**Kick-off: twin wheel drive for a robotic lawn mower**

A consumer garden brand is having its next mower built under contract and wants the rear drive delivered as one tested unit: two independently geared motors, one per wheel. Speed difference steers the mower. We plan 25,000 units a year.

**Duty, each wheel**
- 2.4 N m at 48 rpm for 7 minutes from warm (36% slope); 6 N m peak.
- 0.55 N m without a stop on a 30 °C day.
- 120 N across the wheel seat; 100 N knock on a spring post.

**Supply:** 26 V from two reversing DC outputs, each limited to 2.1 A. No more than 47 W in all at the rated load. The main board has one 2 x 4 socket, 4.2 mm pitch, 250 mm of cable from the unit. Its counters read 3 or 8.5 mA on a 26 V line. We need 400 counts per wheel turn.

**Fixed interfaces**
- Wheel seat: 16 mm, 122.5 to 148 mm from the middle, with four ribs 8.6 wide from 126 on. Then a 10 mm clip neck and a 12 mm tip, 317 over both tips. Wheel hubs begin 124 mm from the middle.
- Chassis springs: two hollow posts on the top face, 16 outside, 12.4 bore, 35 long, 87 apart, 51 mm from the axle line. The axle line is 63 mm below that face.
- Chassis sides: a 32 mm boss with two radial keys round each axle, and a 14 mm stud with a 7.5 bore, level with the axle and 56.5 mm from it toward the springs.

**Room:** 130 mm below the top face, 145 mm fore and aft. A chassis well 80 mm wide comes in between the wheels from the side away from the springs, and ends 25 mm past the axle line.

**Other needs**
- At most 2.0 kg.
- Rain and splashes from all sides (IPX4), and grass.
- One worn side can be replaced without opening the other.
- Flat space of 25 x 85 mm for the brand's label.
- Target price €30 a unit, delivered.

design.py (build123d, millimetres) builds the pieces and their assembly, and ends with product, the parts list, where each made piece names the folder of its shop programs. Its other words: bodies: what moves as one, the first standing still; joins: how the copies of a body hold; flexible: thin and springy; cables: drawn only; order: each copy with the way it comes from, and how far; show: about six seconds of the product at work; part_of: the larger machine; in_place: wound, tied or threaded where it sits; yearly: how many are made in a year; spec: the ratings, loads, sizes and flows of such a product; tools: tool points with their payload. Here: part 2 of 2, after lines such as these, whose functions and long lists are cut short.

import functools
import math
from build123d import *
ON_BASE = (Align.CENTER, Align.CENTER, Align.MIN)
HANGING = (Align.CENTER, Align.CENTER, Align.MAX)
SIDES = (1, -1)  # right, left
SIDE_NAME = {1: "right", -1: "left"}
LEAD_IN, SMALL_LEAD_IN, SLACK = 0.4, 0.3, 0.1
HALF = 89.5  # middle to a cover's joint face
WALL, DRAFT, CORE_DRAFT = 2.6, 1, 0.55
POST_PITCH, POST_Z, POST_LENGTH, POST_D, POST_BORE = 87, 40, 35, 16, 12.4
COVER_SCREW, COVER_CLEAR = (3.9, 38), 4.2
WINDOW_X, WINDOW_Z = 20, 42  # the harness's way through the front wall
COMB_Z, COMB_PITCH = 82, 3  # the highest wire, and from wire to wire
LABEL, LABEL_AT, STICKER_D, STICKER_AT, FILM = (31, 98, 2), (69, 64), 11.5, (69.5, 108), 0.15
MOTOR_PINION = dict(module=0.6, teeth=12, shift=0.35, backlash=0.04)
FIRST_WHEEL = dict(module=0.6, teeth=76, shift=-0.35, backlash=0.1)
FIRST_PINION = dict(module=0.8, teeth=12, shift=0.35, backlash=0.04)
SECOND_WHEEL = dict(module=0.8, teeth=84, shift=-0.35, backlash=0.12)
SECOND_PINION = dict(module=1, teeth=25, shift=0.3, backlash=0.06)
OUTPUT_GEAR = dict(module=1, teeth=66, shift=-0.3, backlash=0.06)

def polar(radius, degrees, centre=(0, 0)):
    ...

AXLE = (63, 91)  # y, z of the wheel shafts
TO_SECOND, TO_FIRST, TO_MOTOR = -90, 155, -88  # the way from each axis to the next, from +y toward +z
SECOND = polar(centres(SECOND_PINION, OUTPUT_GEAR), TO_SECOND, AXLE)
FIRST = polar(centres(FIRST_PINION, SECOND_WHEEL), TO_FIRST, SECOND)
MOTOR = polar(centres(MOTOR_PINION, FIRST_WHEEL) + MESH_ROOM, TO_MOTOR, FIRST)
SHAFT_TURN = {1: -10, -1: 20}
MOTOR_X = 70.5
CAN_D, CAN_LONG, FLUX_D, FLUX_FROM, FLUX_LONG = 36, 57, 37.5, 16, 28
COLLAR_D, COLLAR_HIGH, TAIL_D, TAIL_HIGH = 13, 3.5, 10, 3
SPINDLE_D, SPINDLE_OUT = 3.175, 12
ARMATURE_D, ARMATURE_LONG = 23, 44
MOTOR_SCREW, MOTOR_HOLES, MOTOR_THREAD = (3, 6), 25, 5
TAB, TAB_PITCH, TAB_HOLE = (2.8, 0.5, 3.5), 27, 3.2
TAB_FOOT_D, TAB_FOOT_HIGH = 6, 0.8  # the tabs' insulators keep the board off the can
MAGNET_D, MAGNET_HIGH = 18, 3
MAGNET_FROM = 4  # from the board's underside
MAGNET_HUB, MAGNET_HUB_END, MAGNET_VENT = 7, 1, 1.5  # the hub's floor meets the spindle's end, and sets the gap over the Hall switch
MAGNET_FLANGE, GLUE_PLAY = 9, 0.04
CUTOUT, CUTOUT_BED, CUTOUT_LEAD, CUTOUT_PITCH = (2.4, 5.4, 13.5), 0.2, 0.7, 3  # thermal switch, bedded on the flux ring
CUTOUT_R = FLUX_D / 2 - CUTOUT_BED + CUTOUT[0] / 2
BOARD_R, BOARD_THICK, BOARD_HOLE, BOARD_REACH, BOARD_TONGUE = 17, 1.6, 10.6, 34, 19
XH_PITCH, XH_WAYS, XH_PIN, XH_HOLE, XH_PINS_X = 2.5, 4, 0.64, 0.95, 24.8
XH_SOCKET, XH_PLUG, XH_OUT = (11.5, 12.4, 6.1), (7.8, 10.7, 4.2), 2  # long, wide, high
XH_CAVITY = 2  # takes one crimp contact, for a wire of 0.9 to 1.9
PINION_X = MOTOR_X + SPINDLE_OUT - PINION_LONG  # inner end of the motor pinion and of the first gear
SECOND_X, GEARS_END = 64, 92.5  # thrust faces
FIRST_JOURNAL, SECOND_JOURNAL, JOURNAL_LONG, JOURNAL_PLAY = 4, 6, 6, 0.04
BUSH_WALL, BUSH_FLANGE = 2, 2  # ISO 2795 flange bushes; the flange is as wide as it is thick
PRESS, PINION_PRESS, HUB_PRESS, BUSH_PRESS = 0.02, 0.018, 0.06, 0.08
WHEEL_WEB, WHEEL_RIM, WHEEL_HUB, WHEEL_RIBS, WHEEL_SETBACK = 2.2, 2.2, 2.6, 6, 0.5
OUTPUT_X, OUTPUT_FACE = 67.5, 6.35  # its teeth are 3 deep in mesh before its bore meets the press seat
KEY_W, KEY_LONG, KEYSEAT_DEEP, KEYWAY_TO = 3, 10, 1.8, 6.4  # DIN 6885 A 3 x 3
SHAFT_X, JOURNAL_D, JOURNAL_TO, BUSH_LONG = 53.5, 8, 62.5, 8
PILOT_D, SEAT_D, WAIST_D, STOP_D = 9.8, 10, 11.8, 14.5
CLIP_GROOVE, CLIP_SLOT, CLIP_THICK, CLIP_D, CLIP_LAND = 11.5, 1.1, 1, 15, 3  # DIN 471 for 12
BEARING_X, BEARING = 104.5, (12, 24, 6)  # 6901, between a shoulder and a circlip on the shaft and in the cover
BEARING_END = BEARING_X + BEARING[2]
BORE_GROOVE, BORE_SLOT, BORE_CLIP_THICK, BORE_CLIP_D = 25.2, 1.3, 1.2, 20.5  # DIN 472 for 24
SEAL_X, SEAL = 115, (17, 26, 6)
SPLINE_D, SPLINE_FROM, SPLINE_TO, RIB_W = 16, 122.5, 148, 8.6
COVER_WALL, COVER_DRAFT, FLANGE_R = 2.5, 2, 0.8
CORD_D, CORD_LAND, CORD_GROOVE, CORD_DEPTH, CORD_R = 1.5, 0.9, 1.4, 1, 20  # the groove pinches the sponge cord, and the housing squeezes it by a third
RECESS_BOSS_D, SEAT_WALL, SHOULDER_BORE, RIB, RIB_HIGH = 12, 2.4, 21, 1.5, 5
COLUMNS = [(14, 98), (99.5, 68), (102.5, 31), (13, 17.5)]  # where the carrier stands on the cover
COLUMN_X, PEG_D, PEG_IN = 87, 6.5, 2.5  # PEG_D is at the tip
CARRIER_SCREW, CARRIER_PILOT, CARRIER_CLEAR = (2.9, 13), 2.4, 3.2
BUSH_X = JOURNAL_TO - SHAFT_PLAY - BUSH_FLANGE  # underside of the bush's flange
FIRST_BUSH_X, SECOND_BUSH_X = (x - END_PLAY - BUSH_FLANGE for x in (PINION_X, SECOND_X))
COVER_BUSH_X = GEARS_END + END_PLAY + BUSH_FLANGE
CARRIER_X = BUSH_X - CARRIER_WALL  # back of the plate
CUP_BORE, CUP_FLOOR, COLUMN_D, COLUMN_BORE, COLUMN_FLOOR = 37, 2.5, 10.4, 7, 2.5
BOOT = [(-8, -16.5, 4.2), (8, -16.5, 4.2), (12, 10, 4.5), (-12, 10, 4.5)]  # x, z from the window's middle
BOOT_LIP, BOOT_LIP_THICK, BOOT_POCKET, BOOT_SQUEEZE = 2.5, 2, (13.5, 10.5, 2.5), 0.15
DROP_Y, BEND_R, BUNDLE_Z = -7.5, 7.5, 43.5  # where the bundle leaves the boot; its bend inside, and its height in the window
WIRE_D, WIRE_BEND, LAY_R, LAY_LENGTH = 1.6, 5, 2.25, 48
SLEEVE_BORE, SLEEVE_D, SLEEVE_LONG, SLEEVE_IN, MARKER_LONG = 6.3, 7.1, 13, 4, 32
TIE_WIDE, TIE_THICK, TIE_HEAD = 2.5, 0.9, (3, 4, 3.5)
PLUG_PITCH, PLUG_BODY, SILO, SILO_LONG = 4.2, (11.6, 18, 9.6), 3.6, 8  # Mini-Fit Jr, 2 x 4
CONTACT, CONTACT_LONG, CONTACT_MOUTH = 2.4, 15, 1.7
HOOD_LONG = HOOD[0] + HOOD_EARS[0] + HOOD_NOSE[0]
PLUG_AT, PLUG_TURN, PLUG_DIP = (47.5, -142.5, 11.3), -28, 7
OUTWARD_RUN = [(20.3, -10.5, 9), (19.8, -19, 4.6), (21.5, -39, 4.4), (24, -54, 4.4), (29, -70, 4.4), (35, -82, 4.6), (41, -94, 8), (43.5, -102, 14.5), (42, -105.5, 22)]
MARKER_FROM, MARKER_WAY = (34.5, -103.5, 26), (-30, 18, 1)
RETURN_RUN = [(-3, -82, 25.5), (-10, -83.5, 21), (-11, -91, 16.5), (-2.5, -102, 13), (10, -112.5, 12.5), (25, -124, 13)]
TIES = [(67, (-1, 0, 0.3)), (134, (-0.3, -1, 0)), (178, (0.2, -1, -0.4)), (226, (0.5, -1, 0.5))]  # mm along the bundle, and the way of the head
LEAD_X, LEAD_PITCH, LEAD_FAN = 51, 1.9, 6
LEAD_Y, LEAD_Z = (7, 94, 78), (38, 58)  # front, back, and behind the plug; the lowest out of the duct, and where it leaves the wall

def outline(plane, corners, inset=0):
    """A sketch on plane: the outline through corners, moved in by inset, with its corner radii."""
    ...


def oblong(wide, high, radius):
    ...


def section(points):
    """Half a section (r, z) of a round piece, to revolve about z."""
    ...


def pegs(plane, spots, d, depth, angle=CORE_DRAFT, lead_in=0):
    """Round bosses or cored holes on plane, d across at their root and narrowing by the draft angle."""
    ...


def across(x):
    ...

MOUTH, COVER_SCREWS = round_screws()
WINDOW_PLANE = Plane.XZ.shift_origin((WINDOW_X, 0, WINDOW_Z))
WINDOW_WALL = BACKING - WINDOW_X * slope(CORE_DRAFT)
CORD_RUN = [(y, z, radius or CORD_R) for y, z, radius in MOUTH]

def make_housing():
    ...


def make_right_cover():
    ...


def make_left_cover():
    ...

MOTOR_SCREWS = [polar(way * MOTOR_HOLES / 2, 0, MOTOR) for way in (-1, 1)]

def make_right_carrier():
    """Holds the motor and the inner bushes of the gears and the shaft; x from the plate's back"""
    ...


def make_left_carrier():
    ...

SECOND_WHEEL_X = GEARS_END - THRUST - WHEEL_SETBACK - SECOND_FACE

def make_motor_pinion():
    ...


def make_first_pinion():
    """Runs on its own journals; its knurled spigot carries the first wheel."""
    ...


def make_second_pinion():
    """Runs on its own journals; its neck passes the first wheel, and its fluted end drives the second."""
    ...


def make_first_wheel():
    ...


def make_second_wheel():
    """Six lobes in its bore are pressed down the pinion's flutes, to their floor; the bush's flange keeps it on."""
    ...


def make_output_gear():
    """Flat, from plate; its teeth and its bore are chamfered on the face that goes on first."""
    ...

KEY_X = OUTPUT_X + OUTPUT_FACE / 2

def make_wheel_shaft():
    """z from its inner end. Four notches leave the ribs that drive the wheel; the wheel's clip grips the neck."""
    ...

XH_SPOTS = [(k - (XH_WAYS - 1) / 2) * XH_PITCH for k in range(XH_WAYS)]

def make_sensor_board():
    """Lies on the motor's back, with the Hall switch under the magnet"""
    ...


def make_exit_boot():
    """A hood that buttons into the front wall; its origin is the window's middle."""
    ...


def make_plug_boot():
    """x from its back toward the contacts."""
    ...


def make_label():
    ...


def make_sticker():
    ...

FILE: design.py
# ======== Bought parts ========

def ring(inside, outside, high):
    with BuildPart() as part:
        Cylinder(outside / 2, high, align=ON_BASE)
        Hole(inside / 2)
    return part.part


def pan_screw(d, long, head, high, point, tip):
    with BuildPart() as screw:
        revolve(section([(0, -long), (tip / 2, -long), (d / 2, point - long), (d / 2, 0), (head / 2, 0), (head / 2, high), (0, high)]), Axis.Z)
        fillet(screw.edges().filter_by(GeomType.CIRCLE).sort_by(Axis.Z)[-1], high / 2)
        with BuildSketch(Plane.XY.offset(high)), PolarLocations(0, 2, angular_range=180):
            Rectangle(d, d / 4)
        extrude(amount=-high / 2, mode=Mode.SUBTRACT)
    return screw.part


def make_cover_screw():
    return pan_screw(*COVER_SCREW, 7.4, 3.2, 3.1, 0.8)


def make_carrier_screw():
    return pan_screw(*CARRIER_SCREW, 5.5, 2.4, 2.3, 0.6)


def make_motor_screw():
    return pan_screw(*MOTOR_SCREW, 5.6, 2.4, 0.35, 2.3)


def make_bearing_inner_ring():
    return ring(BEARING[0], 15.8, BEARING[2])


def make_bearing_outer_ring():
    """With the balls and the seals, which lie below its faces."""
    with BuildPart() as outer:
        add(ring(16.3, *BEARING[1:]))
        for z, way in ((0, 1), (BEARING[2], -1)):
            add(pegs(Plane.XY.offset(z), [(0, 0)], SHOULDER_BORE, way * SMALL_LEAD_IN, 0), mode=Mode.SUBTRACT)
    return outer.part


def make_lip_seal():
    """The sealing lip, and outside it a dust lip; grease fills the room between them."""
    lip, rim, wide = SEAL[0] / 2 - BOOT_SQUEEZE, SEAL[1] / 2 + SLACK, SEAL[2]
    with BuildPart() as seal:
        revolve(section([(rim - 1, 0), (rim, 0), (rim, wide), (lip + SLACK, wide), (lip + SLACK, wide - 0.4), (lip + 1, wide - 1), (lip + 1, 3),
                         (lip, 2), (lip + 1, 1), (lip + 2, 1), (lip + 2, wide - 1.5), (rim - 1, wide - 1.5)]), Axis.Z)
        with BuildSketch(Plane.XY.offset(wide)), PolarLocations(rim - 1.5, 8):
            Rectangle(1.2, 4)
        extrude(amount=-0.6, mode=Mode.SUBTRACT)
    return seal.part


def flange_bush(journal, long):
    """z from the flange's underside."""
    r, outer, end, lead = journal / 2, journal / 2 + BUSH_WALL, BUSH_FLANGE - long, SMALL_LEAD_IN
    with BuildPart() as bush:
        revolve(section([(r, end), (outer - lead, end), (outer, end + lead), (outer, 0), (outer + BUSH_FLANGE, 0),
                         (outer + BUSH_FLANGE, BUSH_FLANGE), (r + lead, BUSH_FLANGE), (r, BUSH_FLANGE - lead)]), Axis.Z)
    return bush.part


def make_bush():
    return flange_bush(JOURNAL_D, BUSH_LONG)


def make_first_bush():
    return flange_bush(FIRST_JOURNAL, JOURNAL_LONG)


def make_second_bush():
    return flange_bush(SECOND_JOURNAL, JOURNAL_LONG)


def make_key():
    with BuildPart() as key:
        with BuildSketch(Plane.YZ.offset(SEAT_D / 2 - KEYSEAT_DEEP)):
            SlotOverall(KEY_LONG, KEY_W, rotation=90)
        extrude(amount=KEY_W)
    return key.part


def make_circlip():
    with BuildPart() as clip:
        with BuildSketch():
            Circle(CLIP_D / 2)
            with Locations((CLIP_D / 2, 0)), GridLocations(0, 4.4, 1, 2):
                Circle(1.7)
                Circle(0.85, mode=Mode.SUBTRACT)
            Circle(CLIP_GROOVE / 2, mode=Mode.SUBTRACT)
            Rectangle(CLIP_D, 1.2, align=(Align.MIN, Align.CENTER), mode=Mode.SUBTRACT)
        extrude(amount=CLIP_THICK)
    return clip.part


def make_bore_circlip():
    with BuildPart() as clip:
        with BuildSketch():
            Circle(BORE_GROOVE / 2)
            Circle(BORE_CLIP_D / 2, mode=Mode.SUBTRACT)
            with Locations((BORE_CLIP_D / 2, 0)), GridLocations(0, 6.4, 1, 2):
                Circle(1.8)
                Circle(1, mode=Mode.SUBTRACT)
            Rectangle(BORE_GROOVE, 3.4, align=(Align.MIN, Align.CENTER), mode=Mode.SUBTRACT)
        extrude(amount=BORE_CLIP_THICK)
    return clip.part


def make_sealing_cord():
    path = outline(Plane.YZ, CORD_RUN, CORD_LAND + CORD_GROOVE / 2).outer_wire()
    with BuildPart() as cord:
        with BuildSketch(Plane(path @ 0, z_dir=path % 0)):
            Circle(CORD_D / 2)
        sweep(path=path)
    return cord.part


def make_motor():
    with BuildPart() as can:
        revolve(section([(0, COLLAR_HIGH), (COLLAR_D / 2, COLLAR_HIGH), (COLLAR_D / 2, 0), (CAN_D / 2 - 1, 0), (CAN_D / 2, -1),
                         (CAN_D / 2, -FLUX_FROM), (FLUX_D / 2, -FLUX_FROM), (FLUX_D / 2, -FLUX_FROM - FLUX_LONG), (CAN_D / 2, -FLUX_FROM - FLUX_LONG),
                         (CAN_D / 2, -CAN_LONG), (TAIL_D / 2, -CAN_LONG), (TAIL_D / 2, -CAN_LONG - TAIL_HIGH), (0, -CAN_LONG - TAIL_HIGH)]), Axis.Z)
        Hole(SPINDLE_D / 2 + JOURNAL_PLAY)
        with Locations((0, 0, -CAN_LONG / 2)):
            Cylinder(ARMATURE_D / 2 + LEAD_IN, ARMATURE_LONG + 2 * SLACK, mode=Mode.SUBTRACT)
        add(pegs(Plane.XY, [(way * MOTOR_HOLES / 2, 0) for way in SIDES], MOTOR_SCREW[0], -MOTOR_THREAD, 0), mode=Mode.SUBTRACT)
        with Locations(Plane.XY.offset(-CAN_LONG)), GridLocations(0, TAB_PITCH, 1, 2):
            Box(*TAB, align=HANGING)
            Cylinder(TAB_FOOT_D / 2, TAB_FOOT_HIGH, align=HANGING)
    return can.part


def make_motor_rotor():
    tail = CAN_LONG + TAB_FOOT_HIGH + MAGNET_FROM + MAGNET_HIGH
    with BuildPart() as rotor:
        with Locations((0, 0, -tail)):
            Cylinder(SPINDLE_D / 2, tail + SPINDLE_OUT, align=ON_BASE)
        chamfer(rotor.edges().filter_by(GeomType.CIRCLE), SMALL_LEAD_IN)
        with Locations((0, 0, -CAN_LONG / 2)):
            Cylinder(ARMATURE_D / 2, ARMATURE_LONG)
    return rotor.part


def make_magnet():
    """Glued on its hub, against the flange, so that nothing stretches it."""
    return ring(MAGNET_HUB + GLUE_PLAY, MAGNET_D, MAGNET_HIGH)


def make_magnet_hub():
    """z from the magnet's face. It slips on the spindle, and retaining compound holds it."""
    r, end = (SPINDLE_D + GLUE_PLAY) / 2, MAGNET_HIGH + MAGNET_HUB_END
    with BuildPart() as hub:
        revolve(section([(r + SMALL_LEAD_IN, -MAGNET_HUB_END), (MAGNET_HUB / 2, -MAGNET_HUB_END), (MAGNET_HUB / 2, MAGNET_HIGH),
                         (MAGNET_FLANGE / 2, MAGNET_HIGH), (MAGNET_FLANGE / 2, end), (MAGNET_VENT / 2, end),
                         (MAGNET_VENT / 2, MAGNET_HIGH), (r, MAGNET_HIGH), (r, SMALL_LEAD_IN - MAGNET_HUB_END)]), Axis.Z)
    return hub.part


def make_thermal_switch():
    """In the motor's coordinates, with its bed of heat-conducting glue; its leads pass through the board."""
    start, end = -FLUX_FROM - FLUX_LONG, -CAN_LONG - TAB_FOOT_HIGH - BOARD_THICK - 1
    with BuildPart() as switch:
        with Locations((CUTOUT_R, 0, start)):
            Box(*CUTOUT, align=ON_BASE)
            with GridLocations(0, CUTOUT_PITCH, 1, 2):
                Cylinder(CUTOUT_LEAD / 2, start - end, align=HANGING)
        Cylinder(FLUX_D / 2, CAN_LONG, align=HANGING, mode=Mode.SUBTRACT)
    return switch.part


def make_board_socket():
    """Its origin is under the middle of its mouth; the slot in its roof keys the plug."""
    long, wide, high = XH_SOCKET
    with BuildPart() as socket:
        Box(long, wide, high, align=(Align.MAX, Align.CENTER, Align.MIN))
        with Locations((XH_OUT, 0, high / 2)):
            Box(*XH_PLUG, align=(Align.MAX, Align.CENTER, Align.CENTER), mode=Mode.SUBTRACT)
            Box(XH_PLUG[0], XH_PITCH, high, align=(Align.MAX, Align.CENTER, Align.MIN), mode=Mode.SUBTRACT)
        with Locations(*[(XH_PINS_X - BOARD_REACH, y, 0) for y in XH_SPOTS]):
            Box(XH_PIN, XH_PIN, 2 * BOARD_THICK, align=HANGING)
    return socket.part


def make_board_plug():
    with BuildPart() as plug:
        with Locations((XH_OUT, 0, XH_SOCKET[2] / 2)):
            Box(XH_PLUG[0], XH_PLUG[1] + 2 * PRESS, XH_PLUG[2] + 2 * PRESS, align=(Align.MAX, Align.CENTER, Align.CENTER))
            Box(XH_PLUG[0], XH_PITCH, XH_SOCKET[2] / 2, align=(Align.MAX, Align.CENTER, Align.MIN))
        with BuildSketch(across(XH_OUT)), Locations(*[(y, XH_SOCKET[2] / 2) for y in XH_SPOTS]):
            Rectangle(XH_CAVITY, XH_CAVITY)
        extrude(amount=-XH_OUT, mode=Mode.SUBTRACT)
    return plug.part


# the plug's cavities (y, z), in their order round the bundle
CAVITIES = [(column * PLUG_PITCH, row * PLUG_PITCH) for column, row in
            ((1.5, 0.5), (0.5, 0.5), (-0.5, 0.5), (-1.5, 0.5), (-1.5, -0.5), (-0.5, -0.5), (0.5, -0.5), (1.5, -0.5))]
CONTACT_END = HOOD_LONG + SILO_LONG - 1


def make_plug():
    """In its boot's coordinates. Bevelled silos key it to the mower's header."""
    with BuildPart() as plug:
        extrude(outline(across(HOOD_LONG), oblong(*PLUG_BODY[1:], 1)), PLUG_BODY[0], dir=(-1, 0, 0))
        for k, (y, z) in enumerate(CAVITIES):
            silo = [(y + u, z + v, 1 if v < 0 and k in (1, 2, 4, 7) else 0) for u, v, _ in oblong(SILO, SILO, 0)]
            extrude(outline(across(HOOD_LONG), silo), SILO_LONG, dir=(1, 0, 0))
        with BuildSketch(across(CONTACT_END)), Locations(*CAVITIES):
            Rectangle(CONTACT - 2 * PRESS, CONTACT - 2 * PRESS)
        extrude(amount=-HOOD_LONG, mode=Mode.SUBTRACT)
        with BuildSketch(across(CONTACT_END)), Locations(*CAVITIES):
            Rectangle(CONTACT_MOUTH, CONTACT_MOUTH)
        extrude(amount=SILO_LONG, mode=Mode.SUBTRACT)
    return plug.part


def make_contact():
    with BuildPart() as contact:
        with BuildSketch(Plane.YZ):
            Rectangle(CONTACT, CONTACT)
            Rectangle(WIRE_D + SLACK, WIRE_D + SLACK, mode=Mode.SUBTRACT)
        extrude(amount=-CONTACT_LONG)
    return contact.part


def make_sleeve():
    return ring(SLEEVE_BORE, SLEEVE_D, SLEEVE_LONG)


def make_marker_sleeve():
    return ring(SLEEVE_BORE, SLEEVE_D, MARKER_LONG)


def make_cable_tie():
    with BuildPart() as tie:
        Cylinder(SLEEVE_BORE / 2 + TIE_THICK, TIE_WIDE)
        with Locations((SLEEVE_BORE / 2 + TIE_THICK / 2, 0, 0)):
            Box(*TIE_HEAD, align=(Align.MIN, Align.CENTER, Align.CENTER))
        Hole(SLEEVE_BORE / 2)
    return tie.part


def make_potting():
    """Fills the exit boot's hood and neck, in the product's coordinates: it seals and anchors the bundle, and keeps the neck
    from folding out of the window. It runs between the wires too"""
    with BuildPart() as potting:
        extrude(outline(WINDOW_PLANE.offset(-WINDOW_WALL), oblong(*BOOT_POCKET)), WINDOW_WALL + SLEEVE_D / 2 - DROP_Y, dir=(0, -1, 0))
        with BuildSketch(Plane(DROP)):
            Circle(SLEEVE_BORE / 2)
        sweep(path=inner_run(2 * WALL), mode=Mode.SUBTRACT)
    return potting.part


# ======== Places ========

def station(side, x, centre, turn=0, way=1):
    """A place on an axis along x, turned from +y toward +z; the piece's z points outward (way 1) or inward (way -1)."""
    return Plane((side * x, *centre), x_dir=(0, *polar(1, turn)), z_dir=(side * way, 0, 0)).location


def meshing(turn, gear, toward, mate):
    """The turn of a mate that lies toward that way from a gear, with a gap facing the gear's tooth."""
    return toward + 180 + (180 - gear["teeth"] * (turn - toward)) / mate["teeth"]


SECOND_TURN = {side: meshing(SHAFT_TURN[side], OUTPUT_GEAR, TO_SECOND, SECOND_PINION) for side in SIDES}
FIRST_TURN = {side: meshing(SECOND_TURN[side], SECOND_WHEEL, TO_FIRST, FIRST_PINION) for side in SIDES}
ROTOR_TURN = {side: meshing(FIRST_TURN[side], FIRST_WHEEL, TO_MOTOR, MOTOR_PINION) for side in SIDES}
BOARD_PLACE = {side: station(side, MOTOR_X - CAN_LONG - TAB_FOOT_HIGH, MOTOR, way=-1) for side in SIDES}
SOCKET_PLACE = {side: BOARD_PLACE[side] * Pos(BOARD_REACH, 0, BOARD_THICK) for side in SIDES}
PLUG_PLACE = Location(PLUG_AT, (0, 0, PLUG_TURN)) * Rot(0, PLUG_DIP, 0)
DROP = Vector(WINDOW_X, DROP_Y, WINDOW_Z + BOOT[0][1] + SLEEVE_IN)  # top of the upper sleeve


def on_plug(x, y=0, z=0):
    return (PLUG_PLACE * Pos(x, y, z)).position


@functools.cache
def free_run():
    """The bundle's middle line, from the exit boot through the marker sleeve to the plug's boot."""
    down, marker, home = Vector(0, 0, -1), Vector(MARKER_WAY).normalized(), on_plug(1) - on_plug(0)
    start, end = DROP + down * SLEEVE_LONG, on_plug(SLEEVE_IN - SLEEVE_LONG)
    marker_end = Vector(MARKER_FROM) + marker * MARKER_LONG
    with BuildLine() as line:
        Line(DROP, start)
        Spline(start, *OUTWARD_RUN, MARKER_FROM, tangents=(down, marker), tangent_scalars=(1, 1))
        Line(MARKER_FROM, marker_end)
        Spline(marker_end, *RETURN_RUN, end, tangents=(marker, home), tangent_scalars=(1, 1))
        Line(end, on_plug(SLEEVE_IN))
    return line.wire()


@functools.cache
def inner_run(to):
    """The bundle's middle line, from the upper sleeve into the window as far as y = to."""
    with BuildLine() as line:
        FilletPolyline(DROP, (WINDOW_X, DROP_Y, BUNDLE_Z), (WINDOW_X, to, BUNDLE_Z), radius=BEND_R)
    return line.wire()


def frames(run, step):
    """Places along a run (point, way, untwisted side), about step apart."""
    count, side, places = round(run.length / step), Vector(1, 0, 0), []
    for k in range(count + 1):
        way = run % (k / count)
        side = (side - way * side.dot(way)).normalized()
        places.append((run @ (k / count), way, side))
    return places


def with_ways(points):
    """A cable's points on the frame, each with the way that the cable runs there."""
    ways = [(points[min(k + 1, len(points) - 1)] - points[max(k - 1, 0)]).normalized() for k in range(len(points))]
    return [["frame", list(point), list(way)] for point, way in zip(points, ways)]


def board_way(side, pin):
    """The end of a wire in a cavity of a board's plug."""
    return (SOCKET_PLACE[side] * Pos(0, XH_SPOTS[pin - 1], XH_SOCKET[2] / 2)).position


def lead(start, side, pin, rank):
    """Points of a wire from the potting to its board's plug; rank counts from the lowest of its side in the window.
    The combs lie halfway along the plug's travel, so the last 80 to 100 mm let it out of the mouth and cannot reach the magnet."""
    x, end = side * LEAD_X, board_way(side, pin)
    front, back, top = LEAD_Y[0] + rank * LEAD_PITCH, LEAD_Y[1] - rank * LEAD_PITCH, COMB_Z - rank * COMB_PITCH
    run = FilletPolyline(start, (start.X, LEAD_Y[0], start.Z), (x, front, LEAD_Z[0] + rank * LEAD_FAN), (x, front, top), (x, back, top),
                         (x, back, LEAD_Z[1]), (end.X, LEAD_Y[2], end.Z), end, radius=WIRE_BEND)
    points = [point for point, _, _ in frames(Wire(run.edges()), 2.5)]
    return points if (points[0] - start).length < SLACK else points[::-1]


def wire(k, side, pin):
    """One wire of the harness, from a board's plug through the twisted bundle to cavity k."""
    outside, inside = frames(free_run(), 4), frames(inner_run(1), 3)
    _, last_way, last_side = outside[-1]
    rest = last_side.get_signed_angle(on_plug(0, 1) - on_plug(0), last_way)
    twist = 360 * round(free_run().length / LAY_LENGTH) + rest
    lay = 360 * (k + 0.5) / len(CAVITIES)

    def laid(frame, degrees):
        point, way, side = frame
        u, v = polar(LAY_R, degrees)
        return point + side * u + way.cross(side) * v

    inner = [laid(frame, -lay) for frame in inside]
    outer = [laid(frame, lay + twist * j / (len(outside) - 1)) for j, frame in enumerate(outside)]
    mouth, crimp = on_plug(HOOD_LONG - PLUG_BODY[0], *CAVITIES[k]), on_plug(CONTACT_END - CONTACT_LONG + 2, *CAVITIES[k])
    rank = round(abs((lay - 90) % 360 - 180) / (360 / len(CAVITIES)) - 0.5)
    return with_ways([*lead(inner[-1], side, pin, rank)[::-1], *inner[-2:0:-1], *outer, mouth, crimp])


def tie_place(along, head):
    share = along / free_run().length
    way = free_run() % share
    return Plane(free_run() @ share, x_dir=way.cross(Vector(head)).cross(way), z_dir=way).location


if __name__ == "__main__":
    shaft, output_gear, key, circlip = make_wheel_shaft(), make_output_gear(), make_key(), make_circlip()
    second_pinion, second_wheel, first_pinion, first_wheel = make_second_pinion(), make_second_wheel(), make_first_pinion(), make_first_wheel()
    motor, rotor, motor_pinion, magnet = make_motor(), make_motor_rotor(), make_motor_pinion(), make_magnet()
    board, board_socket, board_plug = make_sensor_board(), make_board_socket(), make_board_plug()
    inner_ring, outer_ring, lip_seal, bush, cord = make_bearing_inner_ring(), make_bearing_outer_ring(), make_lip_seal(), make_bush(), make_sealing_cord()
    first_bush, second_bush, bore_circlip = make_first_bush(), make_second_bush(), make_bore_circlip()
    magnet_hub, thermal_switch = make_magnet_hub(), make_thermal_switch()
    cover_screw, carrier_screw, motor_screw = make_cover_screw(), make_carrier_screw(), make_motor_screw()
    contact, sleeve, tie = make_contact(), make_sleeve(), make_cable_tie()
    assembly = Compound(children=[
        Location() * make_housing(),  # Housing-1
        Location((HALF, 0, 0)) * make_right_cover(),  # Right cover-1
        Location((-HALF, 0, 0)) * make_left_cover(),  # Left cover-1
        Location((CARRIER_X, 0, 0)) * make_right_carrier(),  # Right carrier-1
        Location((-CARRIER_X, 0, 0)) * make_left_carrier(),  # Left carrier-1
        *[Location((s * (HALF + CORD_DEPTH / 2), 0, 0)) * cord for s in SIDES],  # Sealing cord
        *[station(s, HALF + COVER_WALL, spot) * cover_screw for s in SIDES for spot in COVER_SCREWS],  # Cover screw
        *[station(s, COLUMN_X - COLUMN_FLOOR, spot, way=-1) * carrier_screw for s in SIDES for spot in COLUMNS],  # Carrier screw
        *[station(s, SHAFT_X, AXLE, SHAFT_TURN[s]) * shaft for s in SIDES],  # Wheel shaft
        *[station(s, KEY_X, AXLE, SHAFT_TURN[s]) * key for s in SIDES],  # Key
        *[station(s, OUTPUT_X, AXLE, SHAFT_TURN[s]) * output_gear for s in SIDES],  # Output gear
        *[station(s, BEARING_X - CLIP_THICK, AXLE) * circlip for s in SIDES],  # Circlip
        *[station(s, BEARING_END, AXLE) * bore_circlip for s in SIDES],  # Bore circlip
        *[station(s, BEARING_X, AXLE) * inner_ring for s in SIDES],  # Bearing inner ring
        *[station(s, BEARING_X, AXLE) * outer_ring for s in SIDES],  # Bearing outer ring
        *[station(s, SEAL_X, AXLE) * lip_seal for s in SIDES],  # Lip seal
        *[station(s, BUSH_X, AXLE) * bush for s in SIDES],  # Bush
        *[station(s, x, SECOND, way=way) * second_bush for s in SIDES for x, way in ((COVER_BUSH_X, -1), (SECOND_BUSH_X, 1))],  # Second bush
        *[station(s, SECOND_X, SECOND, SECOND_TURN[s]) * second_pinion for s in SIDES],  # Second pinion
        *[station(s, SECOND_WHEEL_X, SECOND, SECOND_TURN[s]) * second_wheel for s in SIDES],  # Second wheel
        *[station(s, x, FIRST, way=way) * first_bush for s in SIDES for x, way in ((COVER_BUSH_X, -1), (FIRST_BUSH_X, 1))],  # First bush
        *[station(s, PINION_X, FIRST, FIRST_TURN[s]) * first_pinion for s in SIDES],  # First pinion
        *[station(s, PINION_X + WHEEL_SETBACK, FIRST, FIRST_TURN[s]) * first_wheel for s in SIDES],  # First wheel
        *[station(s, MOTOR_X, MOTOR) * motor for s in SIDES],  # Motor
        *[station(s, MOTOR_X, MOTOR) * rotor for s in SIDES],  # Motor rotor
        *[station(s, MOTOR_X + CUP_FLOOR, spot) * motor_screw for s in SIDES for spot in MOTOR_SCREWS],  # Motor screw
        *[station(s, PINION_X, MOTOR, ROTOR_TURN[s]) * motor_pinion for s in SIDES],  # Motor pinion
        *[BOARD_PLACE[s] * Pos(0, 0, MAGNET_FROM) * magnet for s in SIDES],  # Magnet
        *[BOARD_PLACE[s] * Pos(0, 0, MAGNET_FROM) * magnet_hub for s in SIDES],  # Magnet hub
        *[station(s, MOTOR_X, MOTOR) * thermal_switch for s in SIDES],  # Thermal switch
        *[BOARD_PLACE[s] * board for s in SIDES],  # Sensor board
        *[SOCKET_PLACE[s] * board_socket for s in SIDES],  # Board socket
        *[SOCKET_PLACE[s] * board_plug for s in SIDES],  # Board plug
        Location((WINDOW_X, 0, WINDOW_Z)) * make_exit_boot(),  # Exit boot-1
        Location() * make_potting(),  # Potting-1
        Location(DROP, (180, 0, 0)) * sleeve,  # Sleeve-1
        PLUG_PLACE * Location((SLEEVE_IN, 0, 0), (0, -90, 0)) * sleeve,  # Sleeve-2
        Plane(MARKER_FROM, z_dir=MARKER_WAY).location * make_marker_sleeve(),  # Marker sleeve-1
        *[tie_place(*spot) * tie for spot in TIES],  # Cable tie
        PLUG_PLACE * make_plug_boot(),  # Plug boot-1
        PLUG_PLACE * make_plug(),  # Plug-1
        *[PLUG_PLACE * Pos(CONTACT_END, y, z) * contact for y, z in CAVITIES],  # Contact
        Plane.XZ.location * Pos(*LABEL_AT) * make_label(),  # Label-1
        Plane.XZ.location * Pos(*STICKER_AT, FILM) * make_sticker(),  # Sticker-1
    ])


# ======== The product ========

def copies(name, side, each=1):
    """The names of a piece's copies on one side."""
    return [f"{name}-{SIDES.index(side) * each + k + 1}" for k in range(each)]


def drive_unit(side):
    """Bodies, joins, joints, gear pairs, drive and order of assembly of one side."""
    def one(name):
        return copies(name, side)[0]

    def put(names, way=None, travel=60):
        return {"put": names, "from": way, "travel": travel} if way else {"put": names}

    def group(name, *steps):
        return {"group": f"{hand} {name}", "steps": list(steps)}

    def hinge(name, x, centre):
        return {"name": f"{hand} {name}", "type": "hinge", "on": "frame", "moves": f"{hand} {name}", "at": [side * x, *centre], "axis": [1, 0, 0]}

    def stage(follows, drive, pinion, wheel, between):
        return {"follows": f"{hand} {follows}", "drive": f"{hand} {drive}", "ratio": -wheel["teeth"] / pinion["teeth"], "between": [one(n) for n in between]}

    hand, outside, inside = SIDE_NAME[side], [side, 0, 0], [-side, 0, 0]
    lid, carrier = f"{hand.title()} cover-1", f"{hand.title()} carrier-1"
    cover_bushes, carrier_bushes = (list(pair) for pair in zip(copies("First bush", side, 2), copies("Second bush", side, 2)))
    return {
        "bodies": {f"{hand} wheel": [one(n) for n in ("Wheel shaft", "Key", "Output gear", "Circlip", "Bearing inner ring")],
                   f"{hand} second gear": [one("Second pinion"), one("Second wheel")],
                   f"{hand} first gear": [one("First pinion"), one("First wheel")],
                   f"{hand} rotor": [one("Motor rotor"), one("Motor pinion"), one("Magnet"), one("Magnet hub")]},
        "joins": [*[[copy, lid, "press"] for copy in (one("Bearing outer ring"), one("Lip seal"), one("Sealing cord"), *cover_bushes)],
                  *[[copy, carrier, "press"] for copy in (one("Bush"), *carrier_bushes)],
                  *[[one(n), one("Wheel shaft"), "press"] for n in ("Bearing inner ring", "Output gear")],
                  [one("First wheel"), one("First pinion"), "overmould"], [one("Second wheel"), one("Second pinion"), "press"],
                  [one("Motor pinion"), one("Motor rotor"), "press"], [one("Magnet hub"), one("Motor rotor"), "glue"], [one("Magnet"), one("Magnet hub"), "glue"],
                  [one("Thermal switch"), one("Sensor board"), "solder"], [one("Thermal switch"), one("Motor"), "glue"],
                  [one("Sensor board"), one("Motor"), "solder"], [one("Board socket"), one("Sensor board"), "solder"],
                  [one("Board plug"), one("Board socket"), "press"]],  # a friction lock with two small barbs
        "joints": [hinge("wheel", BEARING_X, AXLE), hinge("second gear", SECOND_X, SECOND), hinge("first gear", PINION_X, FIRST), hinge("rotor", MOTOR_X, MOTOR)],
        "couples": [stage("second gear", "wheel", SECOND_PINION, OUTPUT_GEAR, ("Second pinion", "Output gear")),
                    stage("first gear", "second gear", FIRST_PINION, SECOND_WHEEL, ("First pinion", "Second wheel")),
                    stage("rotor", "first gear", MOTOR_PINION, FIRST_WHEEL, ("Motor pinion", "First wheel"))],
        # 29 mN m x 117 x 0.7 = 2.4 N m; at the driver's 2.1 A limit 6 N m; 5,600 rpm / 117 = 48 rpm.
        # The rating is that of the steepest slope, 36%, for 7 minutes (200 m) from warm. On the level (0.55 N m, 9 W lost in all)
        # the cans settle at 76 C on a 30 C day; at 95 C a motor's thermal switch opens until it has cooled.
        "drives": [{"joint": f"{hand} wheel", "by": [one("Motor"), one("Motor rotor")], "rated": 2.4, "peak": 6, "speed": 288, "brake": False}],
        "order": [
            group("second gear", put([one("Second pinion")]), put([one("Second wheel")], outside, 15)),
            group("first gear", put([one("First pinion")]), put([one("First wheel")], inside, 15)),
            group("board", put([one("Sensor board")]), put([one("Board socket")], inside, 15), put([one("Thermal switch")], outside, 15)),
            group("motor", put([one("Motor"), one("Motor rotor")]), put([one("Motor pinion")], outside, 15),  # the press bears on the spindle's tail
                  put([f"@{hand} board"], inside, 35), put([one("Magnet"), one("Magnet hub")], inside, 15)),
            group("carrier", put([carrier]), put([one("Bush"), *carrier_bushes], outside, 40), put([f"@{hand} motor"], inside, 40),
                  put(copies("Motor screw", side, 2), outside, 25)),  # with thread locker
            group("drive", put([lid]), put(cover_bushes, inside, 20), put([one("Sealing cord")], inside, 15),
                  put([one("Bearing inner ring"), one("Bearing outer ring")], outside, 25), put([one("Bore circlip")], outside, 20), put([one("Lip seal")], outside, 15),
                  put([one("Wheel shaft")], outside, 75),  # the inner ring is backed from inside; the lips are greased
                  put([one("Circlip")], inside, 60), put([one("Key")], [0, *polar(1, SHAFT_TURN[side])], 15),
                  put([f"@{hand} second gear"], inside, 50), put([f"@{hand} first gear"], inside, 50),
                  put([one("Output gear")], inside, 30),  # meshed on the shaft's pilot, then pressed home; all teeth are greased
                  put([f"@{hand} carrier"], inside, 45),  # slip fits only: the rotor is turned until its pinion drops into mesh
                  put(copies("Carrier screw", side, 4), inside, 100), put([one("Board plug")], [0, 1, 0], 60)),  # plugged at the tower's mouth
            put([f"@{hand} drive"], outside, 100), put(copies("Cover screw", side, 4), outside, 45)],
    }


def made(folder, material, finish):
    return {"folder": folder, "material": material, "finish": finish}


UNITS = [drive_unit(side) for side in SIDES]
MOTOR_NAME = "brushed DC motor RS-555, 24 V 17 W, 6000 rpm"
MAGNET_NAME = "encoder magnet 18 x 3, bonded ferrite, 4 poles, glued on a brass hub for a 3.175 spindle"
PLAIN_STEEL = "steel C45"  # the output gear's teeth bear 75 MPa at the root and 600 on the flank at the peak
# covers and carriers are of a plastic that does not swell in the wet, so that their seats stay tight
GEAR_STEEL, FILLED, BLACK, CREAM = "case-hardening steel 16MnCr5", "PBT-GF30", "#262626 plastic", "#eadfc8 plastic"
CONTACTS = [f"Contact-{k + 1}" for k in range(len(CAVITIES))]
PLUG_BACK = list(on_plug(0) - on_plug(1))
# colour, side and pin of the board's plug, in the order of CAVITIES
WIRES = [("#c8281e", 1, 1), ("#151515", 1, 2), ("#8e1838", -1, 1), ("#20409a", -1, 2), ("#5a2a8a", -1, 3), ("#1c2450", -1, 4), ("#e0a818", 1, 4), ("#e8781e", 1, 3)]

product = {
    "name": "Robotic mower twin wheel drive unit",
    "yearly": 25000,
    "part_of": "robotic lawn mower",
    "pieces": {
        "Housing": made("housing", "ABS", BLACK),
        "Right cover": made("right_cover", FILLED, BLACK),
        "Left cover": made("left_cover", FILLED, BLACK),
        "Right carrier": made("right_carrier", FILLED, "#4a4a4a plastic"),
        "Left carrier": made("left_carrier", FILLED, "#4a4a4a plastic"),

        "Wheel shaft": made("wheel_shaft", PLAIN_STEEL, "blackened steel"),
        "Output gear": made("output_gear", PLAIN_STEEL, "steel"),
        "Second pinion": made("second_pinion", GEAR_STEEL, "steel"),
        "First pinion": made("first_pinion", GEAR_STEEL, "steel"),
        "Motor pinion": made("motor_pinion", GEAR_STEEL, "steel"),
        "Second wheel": made("second_wheel", "acetal (POM)", "white plastic"),
        "First wheel": made("first_wheel", "acetal (POM)", "white plastic"),
        "Sensor board": made("sensor_board", "FR4", "green plastic"),
        "Exit boot": made("exit_boot", "TPE", CREAM),
        "Plug boot": made("plug_boot", "TPE", CREAM),
        "Label": made("label", "PET", "#bdbdb9 plastic"),
        "Sticker": made("sticker", "PET", "white plastic"),
        "Motor": {"bought": MOTOR_NAME, "material": "steel", "finish": "zinc steel", "grams": 155, "threads": [
            {"male": False, "d": MOTOR_SCREW[0], "pitch": 0.5, "from": [way * MOTOR_HOLES / 2, 0, 0], "to": [way * MOTOR_HOLES / 2, 0, -MOTOR_THREAD]} for way in SIDES]},
        "Motor rotor": {"bought": MOTOR_NAME, "material": "steel", "finish": "steel", "grams": 75},
        "Magnet": {"bought": MAGNET_NAME, "material": "ferrite", "finish": "dark grey plastic", "grams": 2.3},
        "Magnet hub": {"bought": MAGNET_NAME, "material": "brass C360", "finish": "brass", "grams": 1.5},
        "Thermal switch": {"bought": "bimetal thermal switch TB02, 3 A 30 V DC, opens at 95 C, resets itself", "material": "PBT-GF30", "finish": "white plastic", "grams": 0.6},
        "Board socket": {"bought": "JST S4B-XH-A socket, 3 A", "material": "PA6", "finish": "white plastic", "grams": 0.6},
        "Board plug": {"bought": "JST XHP-4 plug with crimp contacts, 3 A", "material": "PA6", "finish": "white plastic", "grams": 0.5},
        "Bearing inner ring": {"bought": "BEARING 6901"},
        "Bearing outer ring": {"bought": "BEARING 6901"},
        "Lip seal": {"bought": "radial shaft seal with dust lip DIN 3760 AS 17 x 26 x 6", "material": "rubber NBR", "finish": "black rubber", "grams": 3},
        "Sealing cord": {"bought": "closed-cell EPDM sponge cord 1.5, spliced to a ring", "material": "foam", "finish": "black rubber", "grams": 0.4},
        "Bush": {"bought": "oiled sintered bronze flange bush 8 x 12 x 8", "material": "sintered bronze", "finish": "bronze", "grams": 4.5},
        "Second bush": {"bought": "oiled sintered bronze flange bush 6 x 10 x 6", "material": "sintered bronze", "finish": "bronze", "grams": 2.9},
        "First bush": {"bought": "oiled sintered bronze flange bush 4 x 8 x 6", "material": "sintered bronze", "finish": "bronze", "grams": 2.3},
        "Key": {"bought": "parallel key DIN 6885 A 3 x 3 x 10", "material": "steel C45", "finish": "steel", "grams": 0.7},
        "Circlip": {"bought": "circlip DIN 471 12 x 1", "material": "spring steel", "finish": "blackened steel", "grams": 0.5, "flexible": True},
        "Bore circlip": {"bought": "circlip DIN 472 24 x 1.2", "material": "spring steel", "finish": "blackened steel", "grams": 1.4, "flexible": True},
        "Cover screw": {"bought": "TAPPING 3.9x38"},
        "Carrier screw": {"bought": "TAPPING 2.9x13"},
        "Motor screw": {"bought": "ISO7045 M3x6"},
        # a booted plug has no thumb latch; the mower's socket holds the boot by its ears
        "Plug": {"bought": "latchless receptacle plug 2 x 4 at 4.2, Mini-Fit Jr pattern, 9 A", "material": "PA6", "finish": "#f2ecdc plastic", "grams": 2},
        "Contact": {"bought": "Mini-Fit Jr female crimp contact, tinned", "material": "brass C260", "finish": "steel", "grams": 0.15},
        "Sleeve": {"bought": "heat-shrink sleeve 9.5, black", "material": "LDPE", "finish": "black rubber", "grams": 0.1},
        "Marker sleeve": {"bought": "heat-shrink marker sleeve 9.5, white", "material": "LDPE", "finish": "white plastic", "grams": 0.2, "flexible": True},
        "Cable tie": {"bought": "cable tie 2.5, trimmed", "material": "PA6", "finish": "#e4e0d8 plastic", "grams": 0.1},
        "Potting": {"bought": "soft polyurethane potting compound", "material": "TPU", "finish": "black rubber", "grams": 1.9},
    },
    "bodies": {"frame": ["Housing-1"], **{name: members for unit in UNITS for name, members in unit["bodies"].items()}},
    "joins": [*[join for unit in UNITS for join in unit["joins"]],
              ["Exit boot-1", "Housing-1", "snap"], ["Sleeve-1", "Exit boot-1", "press"], ["Sleeve-2", "Plug boot-1", "press"],
              ["Plug-1", "Plug boot-1", "press"], *[[contact, "Plug-1", "press"] for contact in CONTACTS],  # the contacts latch by their lances
              ["Potting-1", "Exit boot-1", "glue"],
              ["Label-1", "Housing-1", "glue"], ["Sticker-1", "Label-1", "glue"]],
    **{word: [entry for unit in UNITS for entry in unit[word]] for word in ("joints", "couples", "drives")},
    "tools": [{"on": copies("Wheel shaft", side)[0], "at": [side * (SPLINE_FROM + SPLINE_TO) / 2, *AXLE], "payload_kg": 4} for side in SIDES],
    # Rails, all from the mower's main board through the plug; it has the fuse, and its stop button and safety key cut both H-bridges:
    #   26 V, 0.9 A (2.1 A limit) from the right H-bridge: red and black, pins 1 and 2 of the right board, thermal switch, right motor
    #   26 V, 0.9 A (2.1 A limit) from the left H-bridge: maroon and blue, pins 1 and 2 of the left board, thermal switch, left motor
    #   26 V from the battery rail to each two-wire Hall sensor, whose 3 or 8.5 mA the mower's counter reads in the return:
    #   orange and yellow, pins 3 and 4 of the right board; violet and navy, pins 3 and 4 of the left
    # All wires are 0.34 mm2, one to a contact. There is no brake: the H-bridge shorts its motor.
    "cables": [{"d": WIRE_D, "finish": f"{colour} plastic", "through": wire(k, side, pin)} for k, (colour, side, pin) in enumerate(WIRES)],
    "order": [
        {"put": ["Housing-1"]},
        {"group": "exit", "steps": [{"put": ["Exit boot-1"]}, {"put": ["Sleeve-1"], "from": [0, 0, -1], "travel": 10}]},
        # the crimped leads go ahead through the window and out of the duct's ends; from the mouths they are pushed into the combs and their plugs
        {"put": ["@exit"], "from": [0, -1, 0], "travel": 45},
        {"put": ["Potting-1"], "in_place": "poured"},  # by a needle through the hood, once the hollow neck is buttoned in
        # the rest of the harness is made up on the bench with the exit boot, and comes with it
        {"put": ["Marker sleeve-1"], "in_place": "threaded"},
        {"put": [f"Cable tie-{k + 1}" for k in range(len(TIES))], "in_place": "tied"},
        {"group": "plug", "steps": [{"put": ["Plug-1"]}, {"put": CONTACTS, "from": PLUG_BACK, "travel": 25},
                                    {"put": ["Plug boot-1"], "from": PLUG_BACK, "travel": 20}, {"put": ["Sleeve-2"], "from": PLUG_BACK, "travel": 10}]},
        {"put": ["@plug"], "from": [0, 0, 1], "travel": 30},
        *[step for unit in UNITS for step in unit["order"]],
        {"put": ["Label-1"], "from": [0, -1, 0], "travel": 45},
        {"put": ["Sticker-1"], "from": [0, -1, 0], "travel": 45}],
    "show": [{"move": {"right wheel": 540, "left wheel": 540}, "seconds": 2.5}, {"move": {"right wheel": 360, "left wheel": 360}, "seconds": 1.2},
             {"move": {"right wheel": 720, "left wheel": 0}, "seconds": 2.3}],
    "spec": {"grams": 1500,
             "volts": 26, "watts": 47,
             "loads": [{"joint": f"{SIDE_NAME[side]} wheel", "newton_metres": 6} for side in SIDES] + [
                 # three times a wheel's share of the mower, and a knock across a post
                 {"on": "Wheel shaft-1", "newtons": 120, "way": [0, -1, 0], "at": [(SPLINE_FROM + SPLINE_TO) / 2, *AXLE]},
                 {"on": "Housing-1", "newtons": 100, "way": [0, 0, -1], "at": [POST_PITCH / 2, 2 - POST_LENGTH, POST_Z + POST_D / 2]}]},
}
